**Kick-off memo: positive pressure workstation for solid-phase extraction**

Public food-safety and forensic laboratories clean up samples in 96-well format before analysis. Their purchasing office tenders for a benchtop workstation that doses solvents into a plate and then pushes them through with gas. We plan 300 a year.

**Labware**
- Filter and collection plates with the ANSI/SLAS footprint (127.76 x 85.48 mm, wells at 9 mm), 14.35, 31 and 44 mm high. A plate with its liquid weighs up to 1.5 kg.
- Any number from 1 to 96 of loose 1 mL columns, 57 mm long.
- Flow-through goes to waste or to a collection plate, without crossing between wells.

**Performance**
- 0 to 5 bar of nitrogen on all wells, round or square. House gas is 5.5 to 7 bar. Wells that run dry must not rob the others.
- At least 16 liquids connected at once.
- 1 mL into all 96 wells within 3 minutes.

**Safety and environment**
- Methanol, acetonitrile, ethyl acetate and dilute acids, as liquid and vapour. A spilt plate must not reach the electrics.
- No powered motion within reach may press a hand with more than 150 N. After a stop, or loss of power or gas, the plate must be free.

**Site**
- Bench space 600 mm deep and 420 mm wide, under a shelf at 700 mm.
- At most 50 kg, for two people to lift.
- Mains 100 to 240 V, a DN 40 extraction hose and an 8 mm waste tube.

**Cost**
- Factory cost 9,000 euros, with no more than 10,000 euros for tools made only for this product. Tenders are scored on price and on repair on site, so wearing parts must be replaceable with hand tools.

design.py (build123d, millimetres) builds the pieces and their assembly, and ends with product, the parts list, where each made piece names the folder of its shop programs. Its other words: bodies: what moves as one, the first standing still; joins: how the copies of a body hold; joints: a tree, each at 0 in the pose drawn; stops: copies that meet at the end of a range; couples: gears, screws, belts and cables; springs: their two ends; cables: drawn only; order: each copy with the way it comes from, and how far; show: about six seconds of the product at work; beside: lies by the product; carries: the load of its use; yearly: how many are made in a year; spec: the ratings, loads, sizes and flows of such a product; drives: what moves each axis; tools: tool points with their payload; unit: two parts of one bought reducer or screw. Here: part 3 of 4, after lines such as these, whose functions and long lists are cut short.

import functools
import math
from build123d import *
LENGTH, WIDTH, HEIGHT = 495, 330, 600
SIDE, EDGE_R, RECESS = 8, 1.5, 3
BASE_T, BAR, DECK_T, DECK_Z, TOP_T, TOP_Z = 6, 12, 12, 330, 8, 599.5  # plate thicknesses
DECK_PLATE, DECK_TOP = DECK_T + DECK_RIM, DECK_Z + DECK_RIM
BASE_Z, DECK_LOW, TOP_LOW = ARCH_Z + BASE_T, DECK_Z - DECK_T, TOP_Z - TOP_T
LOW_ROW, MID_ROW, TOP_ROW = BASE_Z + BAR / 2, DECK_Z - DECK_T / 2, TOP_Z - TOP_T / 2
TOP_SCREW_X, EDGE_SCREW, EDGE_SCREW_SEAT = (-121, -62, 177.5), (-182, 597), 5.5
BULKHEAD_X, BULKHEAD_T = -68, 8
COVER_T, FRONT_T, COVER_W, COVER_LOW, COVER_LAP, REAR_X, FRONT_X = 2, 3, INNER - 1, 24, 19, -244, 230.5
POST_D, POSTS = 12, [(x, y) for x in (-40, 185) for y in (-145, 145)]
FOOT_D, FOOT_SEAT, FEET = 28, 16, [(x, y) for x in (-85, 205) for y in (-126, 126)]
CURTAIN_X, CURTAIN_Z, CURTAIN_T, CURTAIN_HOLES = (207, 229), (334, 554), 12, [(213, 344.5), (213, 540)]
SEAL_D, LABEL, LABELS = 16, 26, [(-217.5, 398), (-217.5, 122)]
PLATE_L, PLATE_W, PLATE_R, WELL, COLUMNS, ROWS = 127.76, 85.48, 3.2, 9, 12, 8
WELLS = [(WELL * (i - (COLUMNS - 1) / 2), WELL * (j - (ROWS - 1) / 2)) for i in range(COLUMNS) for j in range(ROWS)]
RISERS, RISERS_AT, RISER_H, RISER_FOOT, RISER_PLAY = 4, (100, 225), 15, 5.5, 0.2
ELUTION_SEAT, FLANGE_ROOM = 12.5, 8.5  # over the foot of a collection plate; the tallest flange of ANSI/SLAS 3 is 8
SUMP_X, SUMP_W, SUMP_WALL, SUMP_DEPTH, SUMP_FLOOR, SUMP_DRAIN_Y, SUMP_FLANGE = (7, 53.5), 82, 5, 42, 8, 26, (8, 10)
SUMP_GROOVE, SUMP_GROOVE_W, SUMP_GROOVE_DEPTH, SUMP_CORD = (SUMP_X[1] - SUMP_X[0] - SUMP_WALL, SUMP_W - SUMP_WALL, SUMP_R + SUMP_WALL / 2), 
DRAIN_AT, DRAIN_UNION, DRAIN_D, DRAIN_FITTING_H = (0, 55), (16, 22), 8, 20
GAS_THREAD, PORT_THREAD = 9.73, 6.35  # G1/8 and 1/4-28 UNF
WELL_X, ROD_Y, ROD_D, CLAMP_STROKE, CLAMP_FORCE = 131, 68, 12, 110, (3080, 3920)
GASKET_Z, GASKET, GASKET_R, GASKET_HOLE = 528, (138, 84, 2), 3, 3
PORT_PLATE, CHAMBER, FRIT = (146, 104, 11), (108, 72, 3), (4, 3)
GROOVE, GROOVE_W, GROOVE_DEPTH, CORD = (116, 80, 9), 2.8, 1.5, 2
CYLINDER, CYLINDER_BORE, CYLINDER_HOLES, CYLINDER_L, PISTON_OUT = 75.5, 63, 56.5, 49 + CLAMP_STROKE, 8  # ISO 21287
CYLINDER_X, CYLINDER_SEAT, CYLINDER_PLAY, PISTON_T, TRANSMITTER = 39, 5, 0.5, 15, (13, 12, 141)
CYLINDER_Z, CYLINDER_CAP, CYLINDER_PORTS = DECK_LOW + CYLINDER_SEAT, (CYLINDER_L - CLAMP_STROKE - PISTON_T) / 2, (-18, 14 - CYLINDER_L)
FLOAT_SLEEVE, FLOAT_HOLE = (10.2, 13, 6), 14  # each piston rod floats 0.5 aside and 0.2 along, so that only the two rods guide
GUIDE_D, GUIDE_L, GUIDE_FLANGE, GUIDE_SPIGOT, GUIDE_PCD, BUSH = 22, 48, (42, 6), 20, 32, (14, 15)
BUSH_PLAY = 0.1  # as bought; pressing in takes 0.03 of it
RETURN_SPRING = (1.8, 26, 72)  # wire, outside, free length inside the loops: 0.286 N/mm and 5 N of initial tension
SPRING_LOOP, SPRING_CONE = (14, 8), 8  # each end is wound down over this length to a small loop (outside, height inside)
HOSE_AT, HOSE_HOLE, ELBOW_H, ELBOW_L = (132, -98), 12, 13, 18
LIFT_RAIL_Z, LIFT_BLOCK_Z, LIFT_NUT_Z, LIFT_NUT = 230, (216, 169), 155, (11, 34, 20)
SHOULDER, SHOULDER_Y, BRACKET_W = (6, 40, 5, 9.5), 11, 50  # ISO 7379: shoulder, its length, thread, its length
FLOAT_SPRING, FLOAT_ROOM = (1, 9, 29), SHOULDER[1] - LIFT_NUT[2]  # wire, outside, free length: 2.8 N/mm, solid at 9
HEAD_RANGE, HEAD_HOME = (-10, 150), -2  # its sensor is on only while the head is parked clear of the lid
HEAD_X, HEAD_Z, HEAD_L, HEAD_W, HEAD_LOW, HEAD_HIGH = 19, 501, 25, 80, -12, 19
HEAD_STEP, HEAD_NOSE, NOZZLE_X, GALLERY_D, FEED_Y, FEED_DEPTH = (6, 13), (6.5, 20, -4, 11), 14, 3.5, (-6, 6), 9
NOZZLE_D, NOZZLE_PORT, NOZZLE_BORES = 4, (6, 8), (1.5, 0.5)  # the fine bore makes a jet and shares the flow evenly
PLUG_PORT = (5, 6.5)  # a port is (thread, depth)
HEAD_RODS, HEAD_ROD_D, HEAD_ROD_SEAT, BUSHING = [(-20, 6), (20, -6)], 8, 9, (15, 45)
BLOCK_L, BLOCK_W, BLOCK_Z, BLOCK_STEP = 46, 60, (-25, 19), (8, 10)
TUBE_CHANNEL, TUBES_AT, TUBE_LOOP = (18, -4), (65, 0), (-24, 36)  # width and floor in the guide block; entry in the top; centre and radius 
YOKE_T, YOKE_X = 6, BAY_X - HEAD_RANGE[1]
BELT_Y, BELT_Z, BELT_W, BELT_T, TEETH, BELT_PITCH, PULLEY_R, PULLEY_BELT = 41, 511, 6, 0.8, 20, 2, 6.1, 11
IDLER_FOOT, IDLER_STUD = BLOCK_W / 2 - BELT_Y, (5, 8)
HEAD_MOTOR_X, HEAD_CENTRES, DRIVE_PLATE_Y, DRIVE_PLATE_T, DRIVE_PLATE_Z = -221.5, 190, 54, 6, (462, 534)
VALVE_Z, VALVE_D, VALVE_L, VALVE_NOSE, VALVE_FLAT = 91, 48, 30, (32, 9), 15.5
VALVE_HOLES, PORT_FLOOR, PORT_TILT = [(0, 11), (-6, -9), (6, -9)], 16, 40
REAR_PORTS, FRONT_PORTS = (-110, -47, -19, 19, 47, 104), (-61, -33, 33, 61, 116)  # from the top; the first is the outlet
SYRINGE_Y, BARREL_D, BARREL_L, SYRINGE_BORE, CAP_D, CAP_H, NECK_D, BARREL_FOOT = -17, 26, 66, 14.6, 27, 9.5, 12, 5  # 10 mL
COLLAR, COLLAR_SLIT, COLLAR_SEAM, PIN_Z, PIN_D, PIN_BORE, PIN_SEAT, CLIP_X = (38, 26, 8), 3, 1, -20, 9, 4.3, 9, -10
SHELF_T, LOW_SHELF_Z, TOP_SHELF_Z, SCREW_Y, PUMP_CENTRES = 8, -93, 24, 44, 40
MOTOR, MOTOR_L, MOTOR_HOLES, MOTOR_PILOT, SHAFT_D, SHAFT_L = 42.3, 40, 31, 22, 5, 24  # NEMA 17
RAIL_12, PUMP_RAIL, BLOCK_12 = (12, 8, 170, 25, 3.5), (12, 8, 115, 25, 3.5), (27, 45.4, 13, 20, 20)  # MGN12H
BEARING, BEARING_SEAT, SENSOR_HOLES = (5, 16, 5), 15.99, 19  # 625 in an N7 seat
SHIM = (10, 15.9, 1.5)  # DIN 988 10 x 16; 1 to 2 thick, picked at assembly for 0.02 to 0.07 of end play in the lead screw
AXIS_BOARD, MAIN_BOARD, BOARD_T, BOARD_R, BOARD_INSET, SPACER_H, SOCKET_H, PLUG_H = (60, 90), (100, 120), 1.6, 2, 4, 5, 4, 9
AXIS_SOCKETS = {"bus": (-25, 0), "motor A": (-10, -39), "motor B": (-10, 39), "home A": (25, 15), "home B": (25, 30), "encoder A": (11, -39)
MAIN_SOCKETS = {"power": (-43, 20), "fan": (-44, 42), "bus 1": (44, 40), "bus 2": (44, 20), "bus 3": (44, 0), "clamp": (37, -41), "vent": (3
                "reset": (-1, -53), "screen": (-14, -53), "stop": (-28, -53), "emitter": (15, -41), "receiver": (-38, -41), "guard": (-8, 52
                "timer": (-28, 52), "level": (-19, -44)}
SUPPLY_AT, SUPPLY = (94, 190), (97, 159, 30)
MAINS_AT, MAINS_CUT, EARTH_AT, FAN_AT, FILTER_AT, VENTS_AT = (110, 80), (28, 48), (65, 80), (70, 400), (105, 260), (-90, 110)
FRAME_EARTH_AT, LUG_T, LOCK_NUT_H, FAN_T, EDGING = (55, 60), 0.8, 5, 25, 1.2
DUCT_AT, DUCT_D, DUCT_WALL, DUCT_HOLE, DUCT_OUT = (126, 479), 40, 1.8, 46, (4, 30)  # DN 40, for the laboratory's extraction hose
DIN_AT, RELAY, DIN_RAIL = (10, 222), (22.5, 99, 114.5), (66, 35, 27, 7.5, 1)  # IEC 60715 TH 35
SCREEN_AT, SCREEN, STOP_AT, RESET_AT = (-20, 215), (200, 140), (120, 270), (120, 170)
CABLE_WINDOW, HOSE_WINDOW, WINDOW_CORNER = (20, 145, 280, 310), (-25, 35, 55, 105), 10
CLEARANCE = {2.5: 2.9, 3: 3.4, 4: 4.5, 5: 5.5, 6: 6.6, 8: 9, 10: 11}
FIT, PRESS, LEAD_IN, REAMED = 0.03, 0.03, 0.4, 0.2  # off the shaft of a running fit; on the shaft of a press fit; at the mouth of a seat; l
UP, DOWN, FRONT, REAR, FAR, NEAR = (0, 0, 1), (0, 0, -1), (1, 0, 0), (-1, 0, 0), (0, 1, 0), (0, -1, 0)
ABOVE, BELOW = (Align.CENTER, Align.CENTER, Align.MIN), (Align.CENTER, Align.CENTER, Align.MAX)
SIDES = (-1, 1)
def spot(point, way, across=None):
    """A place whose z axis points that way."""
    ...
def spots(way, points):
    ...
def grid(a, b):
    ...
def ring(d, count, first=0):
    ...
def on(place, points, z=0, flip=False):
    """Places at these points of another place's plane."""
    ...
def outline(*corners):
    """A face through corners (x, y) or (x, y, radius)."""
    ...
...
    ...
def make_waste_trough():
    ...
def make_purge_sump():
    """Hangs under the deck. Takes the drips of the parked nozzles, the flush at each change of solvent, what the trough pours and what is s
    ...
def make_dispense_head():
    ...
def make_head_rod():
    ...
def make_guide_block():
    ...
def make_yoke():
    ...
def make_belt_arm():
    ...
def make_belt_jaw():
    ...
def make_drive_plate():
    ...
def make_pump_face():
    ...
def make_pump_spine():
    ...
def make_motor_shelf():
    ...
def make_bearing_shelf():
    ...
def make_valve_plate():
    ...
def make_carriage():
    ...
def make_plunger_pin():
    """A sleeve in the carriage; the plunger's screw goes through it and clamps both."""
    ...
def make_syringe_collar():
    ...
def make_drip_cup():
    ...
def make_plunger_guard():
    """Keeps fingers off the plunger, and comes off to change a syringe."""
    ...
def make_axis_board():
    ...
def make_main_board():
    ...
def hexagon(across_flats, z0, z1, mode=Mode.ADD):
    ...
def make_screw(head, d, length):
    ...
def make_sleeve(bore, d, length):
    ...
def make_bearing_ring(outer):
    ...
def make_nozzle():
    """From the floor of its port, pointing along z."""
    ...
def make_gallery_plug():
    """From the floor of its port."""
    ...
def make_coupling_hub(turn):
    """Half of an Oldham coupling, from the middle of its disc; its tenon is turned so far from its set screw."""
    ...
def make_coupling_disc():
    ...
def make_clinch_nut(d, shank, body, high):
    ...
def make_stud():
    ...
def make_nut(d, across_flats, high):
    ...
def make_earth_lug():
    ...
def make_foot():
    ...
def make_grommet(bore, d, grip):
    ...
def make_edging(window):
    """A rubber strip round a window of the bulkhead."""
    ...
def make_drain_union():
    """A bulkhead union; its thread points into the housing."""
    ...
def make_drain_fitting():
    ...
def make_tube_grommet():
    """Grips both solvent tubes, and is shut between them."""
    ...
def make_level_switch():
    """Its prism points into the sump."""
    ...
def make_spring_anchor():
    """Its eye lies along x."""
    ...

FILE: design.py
def make_return_spring():
    (wire, outside), (loop, height) = RETURN_SPRING[:2], SPRING_LOOP
    r, end = (loop - wire) / 2, wire / 2 + height
    skin = [(loop / 2, end), (outside / 2, end + SPRING_CONE), (outside / 2, SPRING_L - end - SPRING_CONE), (loop / 2, SPRING_L - end)]
    with BuildPart() as spring:
        spun(*skin, *[(radius - wire, z) for radius, z in skin[::-1]])
        with Locations(*spots(FRONT, [(0, 0, r), (0, 0, SPRING_L - r)])):
            Torus(r, wire / 2)
        for z in (r, SPRING_L - r):  # the hooks' openings
            block(-wire, wire, 0, outside, z - 2, z + 2, Mode.SUBTRACT)
    return spring.part


def make_shoulder_screw():
    d, length, thread, depth = SHOULDER
    with BuildPart() as screw:
        spun((0, -length - depth), (thread / 2 - 0.5, -length - depth), (thread / 2, 0.5 - length - depth), (thread / 2, -length), (d / 2, -length), (d / 2, 0), (5, 0), (5, 4.5), (0, 4.5))
        hexagon(3, 2, 4.5, Mode.SUBTRACT)
    return screw.part


def make_seal(trim=None):
    """A round seal that covers a screw head; the one at the top ends at the frame's edge."""
    with BuildPart() as seal:
        spun((3.3, 0), (SEAL_D / 2, 0), (SEAL_D / 2, 2.9, 1.5), (0, 2.9), (0, 2.5), (3.3, 2.5))
        if trim:
            block(-SEAL_D, SEAL_D, trim, SEAL_D, 0, 3, Mode.SUBTRACT)
    return seal.part


def make_warning_label():
    with BuildPart() as label:
        extrude(outline(*[(x, y, 1.5) for x, y in ring(LABEL / math.sin(math.radians(60)), 3, 90)]), 0.3)
    return label.part


def make_tube_clip():
    with BuildPart() as clip:
        block(CLIP_X, 4, -4, 4, 0, 1)
        boss([spot((CLIP_X, -4, 3), FAR)], 6, 8)
        drill([spot((CLIP_X, 4, 3), FAR)], 3.4, 8)
        drill([Pos(0, 0, 1)], CLEARANCE[3], 1)
    return clip.part


def make_tube_tie():
    with BuildPart() as tie:
        spun((3.7, -1.25), (4.5, -1.25), (4.5, 1.25), (3.7, 1.25))
        block(4, 7.5, -2, 2, -2, 2)
    return tie.part


def make_o_ring(groove, cord):
    with BuildPart() as seal:
        with BuildSketch(mode=Mode.PRIVATE) as path:
            RectangleRounded(*groove)
        with BuildSketch(Plane(path.wire() @ 0, z_dir=path.wire() % 0)):
            Circle(cord / 2)
        sweep(path=path.wire())
    return seal.part


def make_restrictor():
    r = (FRIT[0] + 0.08) / 2
    with BuildPart() as frit:
        spun((0.1, 0), (r - 0.3, 0), (r, 0.3), (r, FRIT[1]), (0.1, FRIT[1]))
    return frit.part


def make_gas_fitting(ways):
    """A push-in elbow or tee for 6 mm tube, with a G1/8 stem."""
    outlets = [spot((0, 0, ELBOW_H), way) for way in (FRONT, REAR)[:ways]]
    with BuildPart() as fitting:
        boss([HERE], GAS_THREAD, 6, -6)
        hexagon(13, 0, 5)
        boss([HERE], 12, ELBOW_H + 6)
        boss(outlets, 11, ELBOW_L)
        drill([Pos(0, 0, ELBOW_H + 1)], 5, ELBOW_H + 7)
        drill(outlets, 4, ELBOW_L, -ELBOW_L)
        drill(outlets, 6, 10, -ELBOW_L)
    return fitting.part


def make_cylinder_body():
    cap = CYLINDER_CAP
    with BuildPart() as body:
        with BuildSketch():
            RectangleRounded(CYLINDER, CYLINDER, 6)
            with Locations((0, CYLINDER / 2)):
                Rectangle(5, 9, mode=Mode.SUBTRACT)  # slot for the position transmitter
        extrude(amount=-CYLINDER_L)
        drill([HERE], CYLINDER_BORE, CYLINDER_L - 2 * cap, cap)
        drill([HERE], 16.1, cap, CYLINDER_L - cap)
        drill(on(HERE, grid(CYLINDER_HOLES, CYLINDER_HOLES)), 8, 16)
        drill(AIR_PORTS, GAS_THREAD, 7)
        drill(AIR_PORTS, 4, 20)
    return body.part


def make_piston():
    cap, r, end = CYLINDER_CAP, CYLINDER_BORE / 2 - 0.05, -CYLINDER_L - PISTON_OUT
    with BuildPart() as piston:
        spun((0, -cap), (r, -cap), (r, -cap - PISTON_T), (8, -cap - PISTON_T), (8, end), (0, end))
        drill([spot((0, 0, end), DOWN)], 10, 16)
    return piston.part


def make_transmitter():
    width, out, length = TRANSMITTER
    with BuildPart() as transmitter:
        block(-2.5, 2.5, -4.5, 0, -length / 2, length / 2)
        block(-width / 2, width / 2, 0, out, -length / 2, length / 2)
    return transmitter.part

def make_stator(encoder=False, bore=SHAFT_D):
    """A NEMA 17 stepper: its face on z = 0, its socket toward +x."""
    with BuildPart() as stator:
        with BuildSketch() as iron:
            Rectangle(MOTOR, MOTOR)
            chamfer(iron.vertices(), 4)
        extrude(amount=-MOTOR_L)
        boss([HERE], MOTOR_PILOT, 2)
        block(0, MOTOR / 2 + 4, -8, 8, -MOTOR_L, 10 - MOTOR_L)
        if encoder:
            boss([HERE], 30, 12, -MOTOR_L - 12)
        drill([HERE], 22.4, 24.2, 7.9)
        drill([HERE], bore + 0.1, MOTOR_L - 1, -2)
        drill(on(HERE, MOTOR_GRID), 3, 5.5)
    return stator.part


def make_rotor(d=SHAFT_D, length=SHAFT_L):
    with BuildPart() as rotor:
        spun((0, -36), (d / 2, -36), (d / 2, -32), (11, -32), (11, -8), (d / 2, -8), (d / 2, length - 0.5), (d / 2 - 0.5, length), (0, length))
        if d == SHAFT_D:
            block(d / 2 - 0.5, d, -d, d, 5, length, Mode.SUBTRACT)
    return rotor.part


def make_lift_nut():
    deep, width, high = LIFT_NUT
    with BuildPart() as nut:
        Box(deep, width, high, align=ABOVE)
        drill([Pos(0, 0, high)], 8.1, high)
        drill(on(HERE, SHOULDERS, high), SHOULDER[0] + 0.2, high)
    return nut.part


def make_lead_screw():
    high, r, end, journal = TOP_SHELF_Z - LOW_SHELF_Z, SHAFT_D / 2, -SHAFT_L, (BEARING[0] + 0.005) / 2  # k5
    with BuildPart() as screw:
        spun((0, end), (r - 0.5, end), (r, end + 0.5), (r, -6), (journal, -5.5), (journal, 0), (4, 0), (4, high), (journal, high), (journal, high + 5.5), (r - 0.5, high + 6), (0, high + 6))
        block(-r, 0.5 - r, -r, r, end, -SHELF_T, Mode.SUBTRACT)
    return screw.part


def make_lead_nut():
    with BuildPart() as nut:
        spun((4.05, -11.5), (5.1, -11.5), (5.1, 0), (11, 0), (11, 3.5), (4.05, 3.5))
        NUT_SCREWS.clear(AT_CARRIAGE)
    return nut.part


def make_rail(rail):
    width, high, length, pitch, grip = rail
    holes = on(Pos(0, 0, high), rail_holes(rail))
    with BuildPart() as guide:
        Box(length, width, high, align=ABOVE)
        for side in SIDES:
            block(-length, length, side * (width / 2 - 0.8), side * width, high - 3, high - 1.4, Mode.SUBTRACT)
        drill(holes, 3.5, high)
        drill(holes, 6, high - grip)
    return guide.part


def block_holes(size):
    return on(Pos(0, 0, size[2]), grid(size[4], size[3]))


def make_rail_block(rail, size):
    (width, high), play = rail[:2], 0.04
    with BuildPart() as runner:
        block(-size[1] / 2, size[1] / 2, -size[0] / 2, size[0] / 2, high - 4.5, size[2])
        block(-size[1], size[1], -width / 2 - play, width / 2 + play, 0, high + play, Mode.SUBTRACT)
        for side in SIDES:
            block(-size[1] / 2, size[1] / 2, side * (width / 2 - 0.8 + play), side * (width / 2 + 1), high - 3 + play, high - 1.4 - play)
        drill(block_holes(size), 3, size[2] - high)
    return runner.part


def toothed_rim(z0, z1):
    with BuildSketch(Plane.XY.offset(z0)) as rim:
        Circle(PULLEY_R)
        with PolarLocations(PULLEY_R - 0.2, TEETH):
            Circle(0.55, mode=Mode.SUBTRACT)
    extrude(rim.sketch, z1 - z0)


def make_pulley():
    with BuildPart() as pulley:
        boss([HERE], 16, PULLEY_BELT - 3.5)
        toothed_rim(PULLEY_BELT - 3.5, PULLEY_BELT + 3.5)
        boss([HERE], 16, 1.5, PULLEY_BELT + 3.5)
        drill([Pos(0, 0, 16)], SHAFT_D, 16)
        drill([spot((8, 0, 4), FRONT)], 3, 8)
    return pulley.part


def make_idler_wheel():
    with BuildPart() as wheel:
        toothed_rim(-3.5, 3.5)
        boss(on(HERE, [(0, 0)], 3.5) + on(HERE, [(0, 0)], -4.3), 17, 0.8)
        drill([Pos(0, 0, 5)], 7.06, 10)
    return wheel.part


def make_idler_hub():
    r, foot, tip = IDLER_STUD[0] / 2, IDLER_FOOT, IDLER_FOOT - IDLER_STUD[1]
    with BuildPart() as hub:
        spun((0, tip), (r - 0.5, tip), (r, tip + 0.5), (r, foot), (4.5, foot), (4.5, -4.5), (3.5, -4.5), (3.5, 4.5), (4.5, 4.5), (4.5, 6), (0, 6))
        hexagon(3, 3, 6, Mode.SUBTRACT)
    return hub.part


def make_belt(centres):
    with BuildPart() as belt:
        with BuildSketch():
            with Locations((centres / 2, 0)):
                SlotCenterToCenter(centres, 2 * (PULLEY_R + BELT_T))
                SlotCenterToCenter(centres, 2 * PULLEY_R, mode=Mode.SUBTRACT)
        extrude(amount=BELT_W / 2, both=True)
    return belt.part


def make_slot_sensor():
    """Its flange lies along x, and its lead leaves toward +y."""
    with BuildPart() as sensor:
        Box(24.5, 6.3, 3, align=ABOVE)
        Box(12, 6.3, 10.8, align=ABOVE)
        block(-1.55, 1.55, -4, 4, 3.1, 11, Mode.SUBTRACT)
        drill(on(HERE, SENSOR_PAIR, 3), 3.3, 3)
    return sensor.part


SYRINGE_PORT = spot((0, -VALVE_FLAT, -SYRINGE_Y), NEAR)


def make_valve_body():
    r, (nose, cone) = VALVE_D / 2, VALVE_NOSE
    with BuildPart() as body:
        spun((0, -3), (5.95, -3), (5.95, 0), (r, 0), (r, VALVE_L - cone), (nose / 2, VALVE_L), (0, VALVE_L))
        block(-r, r, -r, -VALVE_FLAT, 0, VALVE_L, Mode.SUBTRACT)
        drill([Pos(0, 0, 23)], 10.06, 23)
        drill([HERE], SHAFT_D + 0.1, 3)
        drill(VALVE_PORTS, 5.4, 3, -3)
        drill(VALVE_PORTS, PORT_THREAD, 12, -15)
        drill(VALVE_PORTS, 0.8, PORT_FLOOR)
        drill([SYRINGE_PORT], PORT_THREAD, 5.5)
        drill([SYRINGE_PORT * Pos(0, 0, -5) * Rot(38, 0, 0)], 1.5, 8.5)
        drill(on(HERE, [(-11, 0), (11, 0)], VALVE_L), 2.5, 2.5)
        VALVE_SCREWS.clear(AT_VALVE, 6)
    return body.part


def make_valve_rotor():
    with BuildPart() as rotor:
        spun((0, -16), (2, -16), (SHAFT_D / 2, -15.5), (SHAFT_D / 2, 0.05), (5, 0.05), (5, 21), (0, 21))
        block(-3, -2, -3, 3, -16, -6, Mode.SUBTRACT)
        drill([Pos(0, 0, 21)], 1.5, 12)
        with Locations(Rot(0, 0, -REAR_PORTS[0])):
            block(-0.4, 0.4, 0, 5, 9.5, 17, Mode.SUBTRACT)  # joins the syringe to one port
    return rotor.part


def make_tube_fitting():
    """A 1/4-28 nut with its ferrule, whose tip is the origin."""
    with BuildPart() as fitting:
        spun((0.75, 0), (2.5, 0), (2.5, 3), (PORT_THREAD / 2, 3), (PORT_THREAD / 2, 10), (3.8, 10), (3.8, 15), (4.5, 15.5), (4.5, 24), (1.55, 24), (1.55, 3), (0.75, 3))
        drill(on(HERE, ring(9.6, 10), 24), 1.2, 8)
    return fitting.part


def make_syringe_cap():
    neck, bore = -COLLAR[2], SYRINGE_BORE / 2
    with BuildPart() as cap:
        spun((0.75, 5.5), (PORT_THREAD / 2, 5.5), (PORT_THREAD / 2, 0), (NECK_D / 2, 0), (NECK_D / 2, neck), (CAP_D / 2, neck), (CAP_D / 2, neck - CAP_H), (bore, neck - CAP_H), (bore, neck - 1.5), (0.75, neck - 1.5))
    return cap.part


def make_syringe_foot():
    r, bore = BARREL_D / 2, SYRINGE_BORE / 2
    with BuildPart() as foot:
        spun((3.2, -BARREL_FOOT), (r, -BARREL_FOOT, 1), (r, 0), (bore, 0), (bore, 4), (3.2, 4))
    return foot.part


def make_plunger():
    top, eye, tip = -COLLAR[2] - 1.5, PIN_Z - AT_SYRINGE.position.Z, SYRINGE_BORE / 2 - 0.03
    with BuildPart() as plunger:
        spun((0, top), (tip, top), (tip, top - 8), (3, top - 8), (3, eye), (0, eye))
        boss([spot((0, -4, eye), FAR)], 9, 8)
        drill([spot((0, 4, eye), FAR)], 4.2, 8)
    return plunger.part


def make_light_curtain():
    with BuildPart() as bar:
        extrude(Plane.XY.offset(CURTAIN_Z[0]) * oblong(*CURTAIN_X, -CURTAIN_T / 2, CURTAIN_T / 2, 2), CURTAIN_Z[1] - CURTAIN_Z[0])
        drill(CURTAIN_THREADS, 3, CURTAIN_T)
    return bar.part


CURTAIN_THREADS = spots(FAR, [(x, CURTAIN_T / 2, z) for x, z in CURTAIN_HOLES])


def make_power_supply():
    width, length, high = SUPPLY
    with BuildPart() as supply:
        Box(width, length, high, align=ABOVE)
        block(-width / 2, width / 2 - 14, -length / 2, 14 - length / 2, 20, high, Mode.SUBTRACT)  # covered terminal strip
        drill(on(Pos(0, 8, high), [(12 * i, 16 * j) for i in range(-3, 4) for j in range(-3, 4)]), 6, 1)
        drill(on(HERE, SUPPLY_HOLES, flip=True), 3, 6)
    return supply.part


def make_gas_valve(width, low, high, deep, ports):
    """A solenoid valve or regulator on its foot, with push-in ports for 6 mm tube."""
    with BuildPart() as valve:
        block(-width / 2, width / 2, low, high - 25, 0, deep)
        block(-width / 2 + 2, width / 2 - 2, high - 25, high, 2, deep - 2)  # coil and plug
        boss(ports, 11, 6)
        drill(ports, 6, 8, -6)
        drill(on(HERE, VALVE_FEET, flip=True), 4, 10)
    return valve.part


def make_clamp_valve():
    """Two stations side by side, and the knobs of the closing and the opening regulator."""
    with BuildPart() as valves:
        add(make_gas_valve(40, -20, 85, 30, CLAMP_VALVE_PORTS))
        block(-1, 1, 60, 76, 0, 30, Mode.SUBTRACT)
        boss([Pos(side * 10, -5, 30) for side in SIDES], 18, 14)
    return valves.part


CLAMP_VALVE_PORTS = [spot((0, -20, 15), NEAR), spot((20, 0, 15), FRONT), Pos(0, 45, 30), Pos(0, 25, 30)]  # supply in and on; close, open
REGULATOR_PORTS, VENT_PORTS = [spot((-25, 0, 15), REAR), spot((25, 0, 15), FRONT)], [spot((-10, 0, 15), REAR), Pos(0, 0, 30)]


def make_filter():
    with BuildPart() as unit:
        block(-20, 20, -45, 15, 0, 41.5)
        boss([spot((0, 15, 21), FAR)], 28, 32)  # knob
        boss([spot((0, -45, 21), NEAR)], 34, 50)  # bowl
        boss([spot((-20, 0, 21), REAR), spot((0, 0, 0), DOWN)], 12, 12)
        drill([spot((-32, 0, 21), REAR)], 6.35, 34)
        drill([spot((0, 0, -12), DOWN)], 6, 35)
        drill(on(HERE, FILTER_HOLES, flip=True), 4, 10)
    return unit.part


def make_mains_inlet():
    width, high = (size / 2 - 0.3 for size in MAINS_CUT)
    with BuildPart() as inlet:
        extrude(oblong(-25, 25, -29, 29, 4), 3)
        extrude(oblong(-width, width, -high, high, 2), 28, dir=DOWN)
        extrude(Plane.XY.offset(3) * outline((-12, -21, 2), (12, -21, 2), (12, -10), (7, -5), (-7, -5), (-12, -10)), 17, dir=DOWN, mode=Mode.SUBTRACT)  # IEC 60320 C14
        for x, y in ((-7, -15), (0, -11), (7, -15)):
            block(x - 1, x + 1, y - 2, y + 2, -14, 0)
        block(-11, 11, -3, 6, 3, 4)  # fuse drawer
        block(-10, 10, 9, 22, 3, 7)  # rocker
        MAINS_SCREWS.clear(AT_MAINS)
    return inlet.part


def make_fan():
    with BuildPart() as fan:
        extrude(oblong(-30, 30, -30, 30, 4), FAN_T)
        drill([Pos(0, 0, FAN_T)], 57, FAN_T)
        boss([HERE], 26, 22, 2)
        for k in range(7):
            with Locations(Rot(0, 0, 360 * k / 7) * Pos(19, 0, 14) * Rot(40, 0, 0)):
                Box(16, 12, 1)
        block(-29, 29, -2, 2, 2, 4)
        FAN_SCREWS.clear(AT_FAN)
    return fan.part


def make_touch_panel():
    x, y = (size / 2 for size in SCREEN)
    with BuildPart() as panel:
        extrude(oblong(-x, x, -y, y, 6), 7)
        extrude(oblong(10 - x, x - 10, 10 - y, y - 10, 2), 24, dir=DOWN)
        block(-80, 80, -50, 50, 6, 7, Mode.SUBTRACT)
        drill(on(HERE, SCREEN_HOLES, flip=True), 3, 5.5)
    return panel.part


def make_touch_glass():
    with BuildPart() as glass:
        block(-79.5, 79.5, -49.5, 49.5, 6, 7)
    return glass.part


def make_din_rail():
    length, width, web, high, t = DIN_RAIL
    with BuildPart() as rail:
        block(-length / 2, length / 2, -web / 2, web / 2, 0, high)
        block(-length / 2, length / 2, -width / 2, width / 2, high - t, high)
        block(-length, length, t - web / 2, web / 2 - t, t, high, Mode.SUBTRACT)
        DIN_SCREWS.clear(AT_DIN_RAIL)
    return rail.part


def make_rail_module():
    """The case of the safety relay and of the safety timer."""
    (x, y), deep, (width, web, high, t) = (size / 2 for size in RELAY[:2]), RELAY[2], DIN_RAIL[1:]
    with BuildPart() as relay:
        block(-x, x, -y, y, high, deep - 25)
        block(-x, x, 15 - y, y - 15, high, deep)
        for side in SIDES:  # its foot clips round the rail
            block(-x, x, side * (width / 2 - 1.5), side * (width / 2 + 4), high - t - 2, high)
        block(-x, x, -width / 2, width / 2, high - t, high, Mode.SUBTRACT)
    return relay.part


def make_reset_button():
    with BuildPart() as button:
        spun((0, -30), (9, -30), (9, -14), (11, -14), (11, 0), (14, 0), (14, 8, 2), (11, 8), (11, 7), (0, 7))
    return button.part


def make_stop_button():
    with BuildPart() as button:
        spun((0, -30), (9, -30), (9, -14), (11, -14), (11, 0), (14, 0), (14, 6), (9, 6), (9, 12), (16, 12), (16, 22, 5), (0, 22))
    return button.part


# ---------------------------------------------------------------- cables and tubes
def point(place, x=0, y=0, z=0):
    return (place * Pos(x, y, z)).position


def legs(d, *corners, body="frame", at=HERE):
    """Straight runs between corners, with a bend of three and a half diameters at each."""
    corners = [point(at, *corner) for corner in corners]
    ways = [(b - a).normalized() for a, b in zip(corners, corners[1:])]
    through = [(corners[0], ways[0])]
    for corner, before, after in zip(corners[1:], ways, ways[1:]):
        cut = 3.5 * d * math.tan(math.radians(before.get_angle(after)) / 2)
        through += [(corner - before * cut, before), (corner + after * cut, after)][:1 + (cut > 0.01)]
    return [[body, list(where), list(way)] for where, way in through + [(corners[-1], ways[-1])]]


def loop(*points):
    """A free curve through points; each may be followed by its direction."""
    at = [Vector(p[:3]) for p in points]
    return [["frame", list(at[k]), list((Vector(p[3]) if len(p) > 3 else at[k + 1] - at[k - 1]).normalized())] for k, p in enumerate(points)]


def cable(d, finish, *corners, at=HERE):
    return {"d": d, "finish": finish, "through": legs(d, *corners, at=at)}


def twin(d, finish, *corners):
    """Two wires side by side."""
    return [cable(d, finish, *corners, at=Pos(0, side * 0.6 * d, side * 0.6 * d)) for side in SIDES]


def plug(board, socket, out):
    """A cable's end in a socket on a board, and its first corner."""
    return [point(board, *socket, BOARD_T + z) for z in (SOCKET_H, PLUG_H + out)]


def lead(place, out, start=6):
    """The mouth of a port, and the first corner of its tube."""
    return [point(place, z=start), point(place, z=start + out)]


def motor_lead(motor, out=14):
    return [point(motor, MOTOR / 2 + 4 + x, 0, 5 - MOTOR_L) for x in (out, 0)]


def sensor_lead(sensor, out=8):
    return [point(sensor, 0, 3.15 + y, 1.5) for y in (out, 0)]


def to_front_bay(socket, out, z, x):
    """From a socket of the main board down, and through the bulkhead's window under the deck."""
    back, corner = plug(AT_MAIN_BOARD, MAIN_SOCKETS[socket], out)
    return [back, corner, (corner.X, corner.Y, z), (x, corner.Y, z)]


def pump_cables(pump):
    def socket(name, out):
        return plug(AT_PUMP_BOARD, AXIS_SOCKETS[name], out)
    return [
        *[cable(3, BLACK, *socket(f"motor {axis}", 46), *motor_lead(motor), at=pump) for axis, motor in (("A", AT_PUMP_MOTOR), ("B", AT_VALVE_MOTOR))],
        *[cable(2, GREY, *socket(f"encoder {axis}", 34), *encoder_lead(motor), at=pump) for axis, motor in (("A", AT_PUMP_MOTOR), ("B", AT_VALVE_MOTOR))],
        cable(1.5, GREY, *socket("home A", 10), (-3.6, 64, -1), (20.5, 64, -1), *sensor_lead(AT_PUMP_SENSOR, 8.85), at=pump)]


def solvent_tube(outside, y):
    """From a valve's outlet over the top, past the bulkhead, down through the grommet into the chamber, and in a rolling loop to the head."""
    (x, top), (centre, radius) = (TUBES_AT[0], HEIGHT + 4), TUBE_LOOP
    last, high = Vector(outside[-1][1]), HEAD_Z + 2 * radius
    over = legs(3, last, (last.X, last.Y, top), (last.X, y, top), (x - 40, y, top), (x - 20, y, top + 9), (x, y, top + 9), (x, y, high), (centre, y, high))
    bend = loop((centre - radius, y, HEAD_Z + radius, DOWN), (centre, y, HEAD_Z, FRONT))
    return {"d": 3, "finish": "#c9d0de plastic", "through": outside[:-1] + over + bend + [["head", [HEAD_X + FEED_DEPTH - 22, y, HEAD_Z], list(FRONT)]]}


def encoder_lead(motor, out=12, way=(1, 0)):
    return [point(motor, r * way[0], r * way[1], -MOTOR_L - 7) for r in (15 + out, 15)]


def valve_outlet(pump):
    mouth = pump * AT_VALVE * VALVE_PORTS[0]
    return (*point(mouth, z=22), point(mouth, z=1) - point(mouth))


BLACK, GREY, BLUE = "black rubber", "grey plastic", "blue plastic"
CLIP_EYES = [point(pump * AT_CLIP, CLIP_X, 0, 3) for pump in PUMPS]
TIE_WAY = Vector(0.4, 0, 0.92)
AT_TIE = Location(Plane((-190, -178, 379), x_dir=FAR, z_dir=TIE_WAY)) * Rot(0, 0, 180)
UPPER_TUBE = loop(valve_outlet(PUMPS[0]), (-208, -178, 524), (-202, -180, 488), (-187, -183, 453), (-180, -183, 422), (-183, -181, 395), (-190, -179.7, 379, -TIE_WAY), (-206, -179, 372),
                  (-230, -177, 386), (-243, -175, 417), (-238, -173, 467), (-219, -171, 516), (-206, -170, 560), (*(CLIP_EYES[0] - (0, 0, 6)), UP), (*(CLIP_EYES[0] + (0, 0, 4)), UP))
LOWER_TUBE = loop(valve_outlet(PUMPS[1]), (-217, -177, 243), (-234, -176, 228, REAR), (-244, -174, 240, UP), (-228, -172, 270), (*(CLIP_EYES[1] - (0, 0, 5)), UP), (*(CLIP_EYES[1] + (0, 0, 5)), UP),
                  (-199, -175, 338), (-190, -176.3, 379, TIE_WAY), (-186, -173, 417), (-186, -170, 481), (-189.5, -169, 530), (-191, -169, 554), (-185, -169, 578), (-184, -169, 590, UP))
TEES = [AT_CYLINDERS[0] * port * Pos(0, 0, ELBOW_H) for port in AIR_PORTS]
MAINS_TABS = [[point(AT_MAINS, x, y, z) for z in (-28, -45)] for x, y in ((-7, 14), (7, 14), (0, -12))]
SUPPLY_TERMINALS = [[point(AT_SUPPLY, x, y - SUPPLY[1] / 2, 15) for y in (-14, 0)] for x in (-38, -28, -18, 0, 20)]  # L, N, earth, 0 V, 24 V
# The inlet's earth wire has the first nut to itself; those to the supply and to the bulkhead share the second.
AT_EARTH_LUGS = [AT_EARTH * Pos(0, 0, k * LUG_T + LOCK_NUT_H * bool(k)) * Rot(0, 0, angle) for k, angle in enumerate((0, 180, 270))] + [AT_FRAME_EARTH]
AT_LOCK_NUTS = [AT_EARTH_LUGS[k] * Pos(0, 0, LUG_T) for k in (0, 2)] + on(AT_FAN, FAN_HOLES, FAN_T)
EARTH_WIRES = [[point(lug, 0, y, 2.5) for y in (-16, -28)] for lug in AT_EARTH_LUGS]
POWER_PLUGS = [plug(AT_MAIN_BOARD, (MAIN_SOCKETS["power"][0], MAIN_SOCKETS["power"][1] + v), out) for v, out in ((2.5, 44), (-2.5, 40))]

# ---------------------------------------------------------------- assembly
def screws(head, d, length):
    return [place * make_screw(head, d, length) for group in Screws.sets if (group.head, group.d, group.length) == (head, d, length) for place in group.places]


def copies(piece, places):
    return [place * piece for place in places]


def in_pumps(piece, *places):
    return [pump * place * piece for pump in PUMPS for place in places]


def under(screw_set, depth):
    return [place * Pos(0, 0, -depth) for place in screw_set.places]


AT_HEAD_RODS = [spot((YOKE_X, y, HEAD_Z + z), FRONT) for y, z in HEAD_RODS]
AT_BARREL = AT_SYRINGE * Pos(0, 0, -COLLAR[2] - CAP_H - BARREL_L)
AT_SEALS = [SHEET_SCREWS.places[2], *CUP_SCREWS.places[1::2]]
AT_PANE_CLIPS = [place * Rot(0, 0, turn) for side in SIDES for place, turn in zip(PANE_SCREWS[side].places, (0, 180, side * 90, -side * 90))]

if __name__ == "__main__":
    assembly = Compound(children=[
        AT_SIDE[-1] * make_window_frame(),  # Window frame-1
        AT_SIDE[1] * make_far_frame(),  # Far frame-1
        AT_SIDE[-1] * make_pump_panel(),  # Pump panel-1
        AT_SIDE[1] * make_far_panel(),  # Far panel-1
        AT_PANE[-1] * make_near_pane(),  # Near pane-1
        AT_PANE[1] * make_far_pane(),  # Far pane-1
        AT_PANE[-1] * make_lower_sheet(),  # Lower sheet-1
        AT_BASE * make_base(),  # Base-1
        *copies(make_cross_bar(), AT_BARS),  # Cross bar
        *copies(make_deck_post(), on(HERE, POSTS, BASE_Z)),  # Deck post
        AT_DECK * make_deck(),  # Deck-1
        AT_BULKHEAD * make_bulkhead(),  # Bulkhead-1
        AT_TOP * make_top_plate(),  # Top plate-1
        AT_REAR_COVER * make_rear_cover(),  # Rear cover-1
        AT_FRONT_COVER * make_front_cover(),  # Front cover-1
        AT_VISOR * make_visor(),  # Visor-1
        *copies(make_pane_clip(), AT_PANE_CLIPS),  # Pane clip
        *copies(make_foot(), on(HERE, FEET)),  # Foot
        *copies(make_sleeve(4.3, 8, BAR), under(REAR_STAYS, REAR_STAYS.grip)),  # Cover spacer
        *copies(make_clinch_nut(4, 5.4, 7.9, 2), [place * Rot(180, 0, 0) for place in under(LAP_SCREWS, TOP_T + COVER_T)]),  # Clinch nut M4
        *copies(make_clinch_nut(3, 4.2, 6.3, 1.5), on(AT_MAINS, MAINS_HOLES, -COVER_T, True)),  # Clinch nut M3
        *copies(make_seal(), AT_SEALS),  # Screw seal
        beside(-1, 0, [(TOP_SCREW_X[1], TOP_ROW)])[0] * make_seal(HEIGHT - TOP_ROW),  # Edge seal-1
        *copies(make_warning_label(), beside(-1, 0, LABELS)),  # Warning label

        AT_LID * make_manifold_lid(),  # Manifold lid-1
        AT_PORT_PLATE * make_port_plate(),  # Port plate-1
        Pos(WELL_X, 0, GASKET_Z) * make_face_gasket(),  # Face gasket-1
        AT_LID * Pos(0, 0, -GROOVE_DEPTH / 2) * make_o_ring(GROOVE, CORD),  # Lid seal-1
        *copies(make_restrictor(), on(AT_LID, WELLS, -CHAMBER[2] - FRIT[1])),  # Restrictor
        *copies(make_clamp_rod(), on(AT_CROSSHEAD, [(0, side * ROD_Y) for side in SIDES])),  # Clamp rod
        *copies(make_rod_guide(), AT_GUIDES),  # Rod guide
        *copies(make_sleeve(ROD_D - FIT + BUSH_PLAY, BUSH[0] + PRESS, BUSH[1]), [at * Pos(0, 0, z) for at in AT_GUIDES for z in (1 - GUIDE_L, DECK_PLATE - 1 - BUSH[1])]),  # Guide bush
        AT_CROSSHEAD * make_crosshead(),  # Crosshead-1
        *copies(make_cylinder_body(), AT_CYLINDERS),  # Cylinder
        *copies(make_piston(), AT_CYLINDERS),  # Piston
        *copies(make_sleeve(*FLOAT_SLEEVE), under(PISTON_SCREWS, FLOAT_SLEEVE[2])),  # Float sleeve
        *copies(make_spring_anchor(), LOW_ANCHORS + TOP_ANCHORS),  # Spring anchor
        *copies(make_return_spring(), AT_SPRINGS),  # Return spring
        AT_TRANSMITTER * make_transmitter(),  # Stroke transmitter-1
        *copies(make_gas_fitting(2), [AT_CYLINDERS[0] * port for port in AIR_PORTS]),  # Tee fitting
        *copies(make_gas_fitting(1), [AT_CYLINDERS[1] * port for port in AIR_PORTS] + [AT_LID_ELBOW]),  # Elbow fitting

        AT_HOLDER * make_rack_holder(),  # Rack holder-1
        AT_HOLDER * make_labware_platform(),  # Labware platform-1
        *copies(make_plate_riser(), AT_RISERS),  # Plate riser
        AT_ELUTION_COLLAR * make_elution_collar(),  # Elution collar-1
        AT_ELUTION_COLLAR * Pos(0, 0, ELUTION_SEAT) * make_column_frame(),  # Column frame-1
        AT_TROUGH * make_waste_trough(),  # Waste trough-1
        AT_SUMP * make_purge_sump(),  # Purge sump-1
        AT_SUMP * SUMP_OUTLET * make_drain_fitting(),  # Drain fitting-1
        AT_SUMP * Pos(sum(SUMP_X) / 2, 0, -SUMP_GROOVE_DEPTH / 2) * make_o_ring(SUMP_GROOVE, SUMP_CORD),  # Sump seal-1
        AT_SUMP * LEVEL_PORT * make_level_switch(),  # Level switch-1
        AT_UPRIGHT * make_upright(),  # Upright-1
        *copies(make_cheek(), AT_CHEEKS),  # Cheek
        AT_STEM * make_lift_stem(),  # Lift stem-1
        AT_FLAG * make_home_flag(),  # Home flag-1
        AT_LIFT_POST * make_lift_post(),  # Lift post-1
        AT_LIFT_SHELF * make_lift_shelf(),  # Lift shelf-1
        AT_LIFT_RAIL * make_rail(RAIL_12),  # Lift rail-1
        *copies(make_rail_block(RAIL_12, BLOCK_12), AT_LIFT_BLOCKS),  # Lift block
        AT_LIFT_MOTOR * make_stator(encoder=True, bore=8),  # Lift motor-1
        AT_LIFT_MOTOR * make_rotor(8, 120),  # Lift screw-1
        AT_LIFT_NUT * make_lift_nut(),  # Lift nut-1
        AT_LIFT_BRACKET * make_lift_bracket(),  # Lift bracket-1
        *copies(make_sleeve(FLOAT_SPRING[1] - 2 * FLOAT_SPRING[0], FLOAT_SPRING[1], FLOAT_ROOM), on(AT_LIFT_NUT, SHOULDERS, LIFT_NUT[2])),  # Float spring
        *copies(make_shoulder_screw(), on(AT_LIFT_NUT, SHOULDERS, flip=True)),  # Shoulder screw

        AT_HEAD * make_dispense_head(),  # Dispense head-1
        *copies(make_nozzle(), [AT_HEAD * place * Pos(0, 0, -NOZZLE_PORT[1]) for place in NOZZLES]),  # Nozzle
        *copies(make_gallery_plug(), [AT_HEAD * place * Pos(0, 0, -PLUG_PORT[1]) for place in GALLERY_ENDS]),  # Gallery plug
        *copies(make_head_rod(), AT_HEAD_RODS),  # Head rod
        AT_HEAD_RODS[0] * Pos(0, 0, HEAD_X - YOKE_X - 8) * make_sleeve(HEAD_ROD_D - FIT, 16, 8),  # Rod collar-1
        AT_HEAD_RODS[1] * Pos(0, 0, BULKHEAD_X + BLOCK_L - HEAD_RANGE[0] - YOKE_X) * make_sleeve(HEAD_ROD_D - 0.2, 18, HEAD_X - BULKHEAD_X - BLOCK_L + HEAD_RANGE[0]),  # Bumper-1
        AT_GUIDE_BLOCK * make_guide_block(),  # Guide block-1
        *copies(make_sleeve(HEAD_ROD_D + 0.01, *BUSHING), [at * Pos(0, 0, BULKHEAD_X - YOKE_X) for at in AT_HEAD_RODS]),  # Ball bushing
        AT_YOKE * make_yoke(),  # Yoke-1
        AT_ARM * make_belt_arm(),  # Belt arm-1
        AT_JAW * make_belt_jaw(),  # Belt jaw-1
        AT_DRIVE_PLATE * make_drive_plate(),  # Drive plate-1
        spot((HEAD_MOTOR_X, BELT_Y, BELT_Z), FAR) * make_belt(HEAD_CENTRES),  # Head belt-1
        AT_IDLER * make_idler_hub(),  # Idler hub-1
        AT_IDLER * make_idler_wheel(),  # Idler wheel-1

        *in_pumps(make_pump_face(), HERE),  # Pump face
        *in_pumps(make_pump_spine(), AT_SPINE),  # Pump spine
        *in_pumps(make_motor_shelf(), AT_LOW_SHELF),  # Motor shelf
        *in_pumps(make_bearing_shelf(), AT_TOP_SHELF),  # Bearing shelf
        *in_pumps(make_valve_plate(), AT_VALVE_PLATE),  # Valve plate
        *in_pumps(make_carriage(), AT_CARRIAGE),  # Carriage
        *in_pumps(make_plunger_pin(), AT_PIN),  # Plunger pin
        *in_pumps(make_coupling_hub(0), AT_HUBS[0]),  # Valve hub
        *in_pumps(make_coupling_disc(), AT_COUPLING),  # Coupling disc
        *in_pumps(make_coupling_hub(90), AT_HUBS[1]),  # Motor hub
        *in_pumps(make_stator(encoder=True), AT_VALVE_MOTOR),  # Valve motor
        *in_pumps(make_rotor(), AT_VALVE_MOTOR),  # Valve motor rotor
        *in_pumps(make_syringe_collar(), AT_SYRINGE),  # Syringe collar
        *in_pumps(make_drip_cup(), AT_CUP),  # Drip cup
        *in_pumps(make_plunger_guard(), HERE),  # Plunger guard
        *in_pumps(make_rail(PUMP_RAIL), AT_PUMP_RAIL),  # Pump rail
        *in_pumps(make_rail_block(PUMP_RAIL, BLOCK_12), AT_PUMP_BLOCK),  # Pump block
        *in_pumps(make_lead_screw(), AT_LOW_SHELF),  # Lead screw
        *in_pumps(make_lead_nut(), AT_CARRIAGE),  # Lead nut
        *in_pumps(make_bearing_ring(outer=False), *AT_PUMP_BEARINGS),  # Bearing inner ring
        *in_pumps(make_bearing_ring(outer=True), *AT_PUMP_BEARINGS),  # Bearing outer ring
        *in_pumps(make_sleeve(*SHIM), AT_TOP_SHELF * Pos(0, 0, BEARING[2])),  # Bearing shim
        *in_pumps(make_stator(encoder=True), AT_PUMP_MOTOR),  # Plunger motor
        *in_pumps(make_rotor(), AT_PUMP_MOTOR),  # Plunger motor rotor
        *in_pumps(make_belt(PUMP_CENTRES), AT_PUMP_PULLEYS[0] * Pos(0, 0, PULLEY_BELT) * Rot(0, 0, 90)),  # Pump belt
        *in_pumps(make_valve_body(), AT_VALVE),  # Valve body
        *in_pumps(make_valve_rotor(), AT_VALVE),  # Valve rotor
        *in_pumps(make_syringe_cap(), AT_SYRINGE),  # Syringe cap
        *in_pumps(make_sleeve(SYRINGE_BORE, BARREL_D, BARREL_L), AT_BARREL),  # Syringe barrel
        *in_pumps(make_syringe_foot(), AT_BARREL),  # Syringe foot
        *in_pumps(make_plunger(), AT_SYRINGE),  # Plunger
        *in_pumps(make_tube_clip(), AT_CLIP),  # Tube clip
        AT_TIE * make_tube_tie(),  # Tube tie-1

        AT_HEAD_MOTOR * make_stator(encoder=True),  # Stepper-1
        AT_HEAD_MOTOR * make_rotor(),  # Stepper rotor-1

        *copies(make_pulley(), [pump * at for pump in PUMPS for at in AT_PUMP_PULLEYS] + [AT_HEAD_PULLEY]),  # Pulley
        *copies(make_slot_sensor(), [pump * AT_PUMP_SENSOR for pump in PUMPS]),  # Home sensor
        *copies(make_slot_sensor(), [AT_HEAD_SENSOR, AT_LIFT_SENSOR]),  # Park sensor
        *copies(make_tube_fitting(), [pump * AT_VALVE * port for pump in PUMPS for port in VALVE_PORTS] + [AT_HEAD * port * Pos(0, 0, -FEED_DEPTH) for port in FEEDS]),  # Tube fitting
        *copies(make_axis_board(), [pump * AT_PUMP_BOARD for pump in PUMPS] + [AT_MOTION_BOARD]),  # Axis board
        AT_MAIN_BOARD * make_main_board(),  # Main board-1
        *copies(make_sleeve(3.2, 6, SPACER_H), under(PUMP_BOARD_SCREWS, BOARD_T + SPACER_H) + under(BOARD_SCREWS, BOARD_T + SPACER_H)),  # Board spacer
        AT_SUPPLY * make_power_supply(),  # Power supply-1
        AT_MAINS * make_mains_inlet(),  # Mains inlet-1
        AT_EARTH * Pos(0, 0, -COVER_T) * make_stud(),  # Earth stud-1
        *copies(make_earth_lug(), AT_EARTH_LUGS),  # Earth lug
        *copies(make_nut(4, 7, LOCK_NUT_H), AT_LOCK_NUTS),  # Lock nut
        AT_FAN * make_fan(),  # Fan-1
        AT_FILTER * make_filter(),  # Filter regulator-1
        AT_CLAMP_VALVE * make_clamp_valve(),  # Clamp valve-1
        AT_REGULATOR * make_gas_valve(50, -20, 65, 50, REGULATOR_PORTS),  # Pressure regulator-1
        AT_VENT_VALVE * make_gas_valve(20, -20, 60, 30, VENT_PORTS),  # Vent valve-1
        AT_SCREEN * make_touch_panel(),  # Touch panel-1
        AT_SCREEN * make_touch_glass(),  # Touch glass-1
        AT_STOP * make_stop_button(),  # Stop button-1
        AT_STOP * Pos(0, 0, -FRONT_T - 5) * make_nut(22, 27, 5),  # Stop button nut-1
        AT_RESET * make_reset_button(),  # Reset button-1
        AT_RESET * Pos(0, 0, -FRONT_T - 5) * make_nut(22, 27, 5),  # Reset button nut-1
        AT_DIN_RAIL * make_din_rail(),  # DIN rail-1
        AT_RELAY * make_rail_module(),  # Safety relay-1
        AT_TIMER * make_rail_module(),  # Safety timer-1
        *copies(make_light_curtain(), AT_CURTAINS),  # Light curtain
        AT_DUCT * make_exhaust_duct(),  # Exhaust duct-1
        AT_DUCT_GROMMETS[0] * make_grommet(DUCT_D - 0.2, DUCT_HOLE, BULKHEAD_T),  # Bulkhead grommet-1
        AT_DUCT_GROMMETS[1] * make_grommet(DUCT_D - 0.2, DUCT_HOLE, COVER_T),  # Cover grommet-1
        AT_TOP * Pos(*TUBES_AT) * make_tube_grommet(),  # Tube grommet-1
        AT_DRAIN * make_drain_union(),  # Drain union-1
        AT_DRAIN * Pos(0, 0, -SIDE - 5) * make_nut(DRAIN_UNION[0], 19, 5),  # Drain union nut-1
        AT_DECK * Pos(*HOSE_AT) * make_grommet(8, HOSE_HOLE, DECK_PLATE),  # Hose grommet-1
        AT_BULKHEAD * make_edging(CABLE_WINDOW),  # Cable edging-1
        AT_BULKHEAD * make_edging(HOSE_WINDOW),  # Hose edging-1

        *screws("Button", 3, 8),  # Button screw M3x8
        *screws("Button", 3, 10),  # Button screw M3x10
        *screws("Button", 4, 8),  # Button screw M4x8
        *screws("Button", 4, 10),  # Button screw M4x10
        *screws("Button", 4, 25),  # Button screw M4x25
        *screws("Button", 4, 35),  # Button screw M4x35
        *screws("Button", 10, 20),  # Button screw M10x20
        *screws("Cap", 2.5, 10),  # Cap screw M2.5x10
        *screws("Cap", 3, 8),  # Cap screw M3x8
        *screws("Cap", 3, 10),  # Cap screw M3x10
        *screws("Cap", 3, 12),  # Cap screw M3x12
        *screws("Cap", 3, 16),  # Cap screw M3x16
        *screws("Cap", 3, 20),  # Cap screw M3x20
        *screws("Cap", 3, 30),  # Cap screw M3x30
        *screws("Cap", 4, 12),  # Cap screw M4x12
        *screws("Cap", 4, 16),  # Cap screw M4x16
        *screws("Cap", 4, 20),  # Cap screw M4x20
        *screws("Cap", 4, 45),  # Cap screw M4x45
        *screws("Cap", 6, 20),  # Cap screw M6x20
        *screws("Pan", 3, 10),  # Pan screw M3x10
        *screws("Pan", 3, 12),  # Pan screw M3x12
        *screws("Sealing", 4, 10),  # Sealing screw M4x10
        *screws("Sealing", 8, 20),  # Sealing screw M8x20
        *screws("Set", 3, 5),  # Set screw M3x5
        *screws("Set", 4, 16),  # Set screw M4x16
        *screws("Sunk", 3, 12),  # Sunk screw M3x12
        *screws("Sunk", 3, 16),  # Sunk screw M3x16
        *screws("Sunk", 4, 12),  # Sunk screw M4x12
        *screws("Sunk", 4, 16),  # Sunk screw M4x16
        *screws("Sunk", 4, 20),  # Sunk screw M4x20
        *screws("Sunk", 4, 25),  # Sunk screw M4x25
        *screws("Sunk", 4, 30),  # Sunk screw M4x30
        *screws("Sunk", 5, 25),  # Sunk screw M5x25
    ])


# ---------------------------------------------------------------- product
def made(name, material, finish, **more):
    return {name: {"folder": name.lower().replace(" ", "_"), "material": material, "finish": finish, **more}}


def bought(name, what, material, finish, grams, **more):
    return {name: {"bought": what, "material": material, "finish": finish, "grams": grams, **more}}


def named(piece, *numbers):
    return [f"{piece}-{n}" for n in numbers]


def put(names, way=None, travel=60, **more):
    return {"put": names if isinstance(names, list) else [names], **({"from": list(way), "travel": travel} if way else {}), **more}


def along(place):
    return tuple(round(v, 6) for v in point(place, z=1) - point(place))


def tighten(*sets, unit=0, only=slice(None)):
    """Steps that drive screws in, those of one direction together."""
    steps = []
    for group in sets:
        pairs = list(zip(group.names(unit), group.seats))[only]
        for way in dict.fromkeys(along(seat) for name, seat in pairs):
            steps.append(put([name for name, seat in pairs if along(seat) == way], way, group.length + 15))
    return steps


def aside(name, steps, way, travel=60, **more):
    """A sub-assembly that is built aside, and then put in."""
    return [{"group": name, "steps": steps}, put(f"@{name}", way, travel, **more)]


COUPLING_PARTS = ("Valve hub", "Coupling disc", "Motor hub")


def pump_steps(k):
    n, one, two = k + 1, 2 * k + 1, 2 * k + 2
    tight = functools.partial(tighten, unit=k)
    return [
        put(f"Pump spine-{n}"), put(f"Pump rail-{n}", REAR), *tight(PUMP_RAIL_SCREWS), put(f"Pump block-{n}", UP, 140),
        put(f"Home sensor-{n}", REAR), *tight(PUMP_SENSOR_SCREWS),
        *aside(f"carriage {n}", [put(f"Carriage-{n}"), put(f"Plunger pin-{n}", NEAR), put([f"Lead nut-{n}", f"Lead screw-{n}"], UP, 130), *tight(NUT_SCREWS)], REAR), *tight(CARRIAGE_SCREWS),
        *aside(f"top bearing {n}", [put(f"Bearing shelf-{n}"), put(f"Bearing shim-{n}", DOWN), put([f"Bearing outer ring-{two}", f"Bearing inner ring-{two}"], DOWN)], None, path=[[0, 0, 10], [-60, 0, 0]]), *tight(TOP_SHELF_SCREWS),
        *aside(f"plunger drive {n}", [put(f"Motor shelf-{n}"), put([f"Bearing outer ring-{one}", f"Bearing inner ring-{one}"], UP),
                                      put([f"Plunger motor-{n}", f"Plunger motor rotor-{n}"], UP), *tight(PUMP_MOTOR_SCREWS)], DOWN, 90), *tight(LOW_SHELF_SCREWS),
        put(named("Pulley", one, two), DOWN), *tight(PULLEY_SCREWS), put(f"Pump belt-{n}", in_place="wound"),
        *aside(f"valve drive {n}", [put(f"Valve plate-{n}"), put([f"Valve motor-{n}", f"Valve motor rotor-{n}"], FAR), *tight(VALVE_MOTOR_SCREWS),
                                    put([f"{piece}-{n}" for piece in COUPLING_PARTS], NEAR), *tight(COUPLING_SCREWS, only=slice(1, 2))], REAR), *tight(VALVE_PLATE_SCREWS),
        put(named("Board spacer", *range(4 * k + 1, 4 * k + 5)), REAR), put(f"Axis board-{n}", REAR), *tight(PUMP_BOARD_SCREWS),
        put(f"Pump face-{n}", NEAR), *tight(FACE_SCREW, FACE_SUNK_SCREWS),
        *aside(f"valve {n}", [put([f"Valve body-{n}", f"Valve rotor-{n}"]), put(f"Syringe collar-{n}", DOWN), put([f"Syringe cap-{n}", f"Syringe barrel-{n}", f"Syringe foot-{n}", f"Plunger-{n}"], DOWN), *tight(COLLAR_SCREW)], NEAR),
        *tight(VALVE_SCREWS), *tight(COUPLING_SCREWS, only=slice(0, 1)), *tight(PLUNGER_SCREW)]


RESTRICTORS, NOZZLE_NAMES, RISER_NAMES = (named(piece, *range(1, count + 1)) for piece, count in (("Restrictor", len(WELLS)), ("Nozzle", ROWS), ("Plate riser", RISERS)))
ACCESSORIES = [*RISER_NAMES, "Elution collar-1", "Column frame-1"]
HEAD_FITTINGS = named("Tube fitting", 2 * len(VALVE_PORTS) + 1, 2 * len(VALVE_PORTS) + 2)
LIFT_STEPS = [
    put("Lift post-1"), put("Lift rail-1", FRONT), *tighten(LIFT_RAIL_SCREWS), put("Lift block-2", UP, 180), put("Lift block-1", UP, 140), put("Park sensor-2", FRONT), *tighten(LIFT_SENSOR_SCREWS),
    *aside("stem", [put("Lift stem-1"), put("Home flag-1", FAR), *tighten(FLAG_SCREWS)], FRONT), *tighten(LIFT_BLOCK_SCREWS),
    *aside("lift nut", [put("Lift bracket-1"), put(named("Float spring", 1, 2), DOWN), put("Lift nut-1", DOWN), put(named("Shoulder screw", 1, 2), DOWN)], FRONT), *tighten(BRACKET_SCREWS),
    *aside("lift drive", [put("Lift shelf-1"), put(["Lift motor-1", "Lift screw-1"], DOWN, 130), *tighten(LIFT_MOTOR_SCREWS)], DOWN, 130), *tighten(LIFT_SHELF_SCREWS)]
MANIFOLD_STEPS = [
    put("Port plate-1"), put(RESTRICTORS, UP, 20), put("Lid seal-1", UP, 20), put("Manifold lid-1", UP), *tighten(LID_SCREWS), put("Elbow fitting-3", UP), put("Face gasket-1", DOWN)]
DECK_STEPS = [
    put("Deck-1"), put("Hose grommet-1", UP), put(named("Spring anchor", 3, 4), DOWN),
    *aside("sump", [put("Purge sump-1"), put("Drain fitting-1", DOWN), put("Level switch-1", REAR), put("Sump seal-1", UP, 20)], DOWN), *tighten(SUMP_SCREWS),
    *[step for n in (1, 2) for step in aside(f"guide {n}", [put(f"Rod guide-{n}"), put(f"Guide bush-{2 * n - 1}", DOWN), put(f"Guide bush-{2 * n}", UP)], DOWN)], *tighten(GUIDE_SCREWS),
    *aside("rear cylinder", [put(["Cylinder-1", "Piston-1"]), put(named("Tee fitting", 1, 2), NEAR)], DOWN, 260),
    *aside("front cylinder", [put(["Cylinder-2", "Piston-2"]), put(named("Elbow fitting", 1, 2), NEAR), put("Stroke transmitter-1", FAR)], DOWN, 260), *tighten(CYLINDER_SCREWS),
    *aside("lift", LIFT_STEPS, None, path=[[0, 0, -45], [-100, 0, 0]]), *tighten(LIFT_POST_SCREWS), put("Labware platform-1", UP), *tighten(PLATFORM_SCREWS), put("Waste trough-1", UP),
    *aside("rack holder", [put("Upright-1"), put(named("Cheek", 1), NEAR), put(named("Cheek", 2), FAR), *tighten(CHEEK_SCREWS), put("Rack holder-1", FRONT), *tighten(HOLDER_SCREWS)], UP, 80), *tighten(STEM_SCREWS),
    put(named("Clamp rod", 1, 2), UP, 250), *aside("crosshead", [put("Crosshead-1"), put("Spring anchor-1", FRONT), put("Spring anchor-2", REAR)], DOWN),
    put(named("Float sleeve", 1, 2), DOWN), *tighten(PISTON_SCREWS, ROD_FEET), *aside("manifold", MANIFOLD_STEPS, UP), *tighten(ROD_HEADS), put("Return spring-1", NEAR), put("Return spring-2", FAR)]
HEAD_STEPS = [
    put("Dispense head-1"), put(NOZZLE_NAMES, DOWN, 20), put("Gallery plug-1", NEAR, 20), put("Gallery plug-2", FAR, 20), put(HEAD_FITTINGS, REAR), put(named("Head rod", 1, 2), REAR), *tighten(HEAD_ROD_SCREWS),
    put(["Rod collar-1", "Bumper-1"], REAR, 260)]
BULKHEAD_STEPS = [
    put("Bulkhead-1"), put(["Cable edging-1", "Hose edging-1", "Bulkhead grommet-1", "Earth lug-4", "DIN rail-1"], REAR), *tighten(EARTH_SCREW, DIN_SCREWS),
    put("Power supply-1", REAR), *tighten(SUPPLY_SCREWS), put(["Clamp valve-1", "Pressure regulator-1", "Vent valve-1"], FRONT), *tighten(GAS_VALVE_SCREWS), put("Safety relay-1", NEAR, 80), put("Safety timer-1", NEAR),
    put(named("Board spacer", *range(9, 17)), REAR), put(["Main board-1", "Axis board-3"], REAR), *tighten(BOARD_SCREWS),
    *aside("guide block", [put("Guide block-1"), put(named("Ball bushing", 1, 2), REAR), put(["Idler hub-1", "Idler wheel-1"], FAR)], FRONT), *tighten(GUIDE_BLOCK_SCREWS),
    *aside("head", HEAD_STEPS, FRONT, 220), *aside("yoke", [put("Yoke-1"), put("Belt arm-1", FRONT), *tighten(ARM_SCREWS)], REAR), *tighten(YOKE_SCREWS),
    *aside("head drive", [put("Drive plate-1"), put(["Stepper-1", "Stepper rotor-1"], FAR), *tighten(HEAD_MOTOR_SCREWS), put("Pulley-5", NEAR), *tighten(HEAD_PULLEY_SCREW),
                          put("Park sensor-1", NEAR), *tighten(HEAD_SENSOR_SCREWS)], FAR), *tighten(DRIVE_PLATE_SCREWS),
    put("Head belt-1", in_place="wound"), put("Belt jaw-1", None, path=[[0, 0, 5], [0, -15, 0], [0, 0, 100]]), *tighten(JAW_SCREWS)]
REAR_COVER_STEPS = [
    put("Rear cover-1"), put(named("Clinch nut M4", 1, 2, 3), DOWN, 20), put(named("Clinch nut M3", 1, 2), FRONT, 20), put("Earth stud-1", REAR, 20),
    *[put(name, FRONT, 20) for name in ("Earth lug-1", "Lock nut-1", "Earth lug-2", "Earth lug-3", "Lock nut-2")], put(["Mains inlet-1", "Filter regulator-1", "Cover grommet-1"], REAR),
    put("Fan-1", FRONT), *tighten(MAINS_SCREWS, FILTER_SCREWS, FAN_SCREWS), put(named("Lock nut", 3, 4, 5, 6), FRONT, 20)]
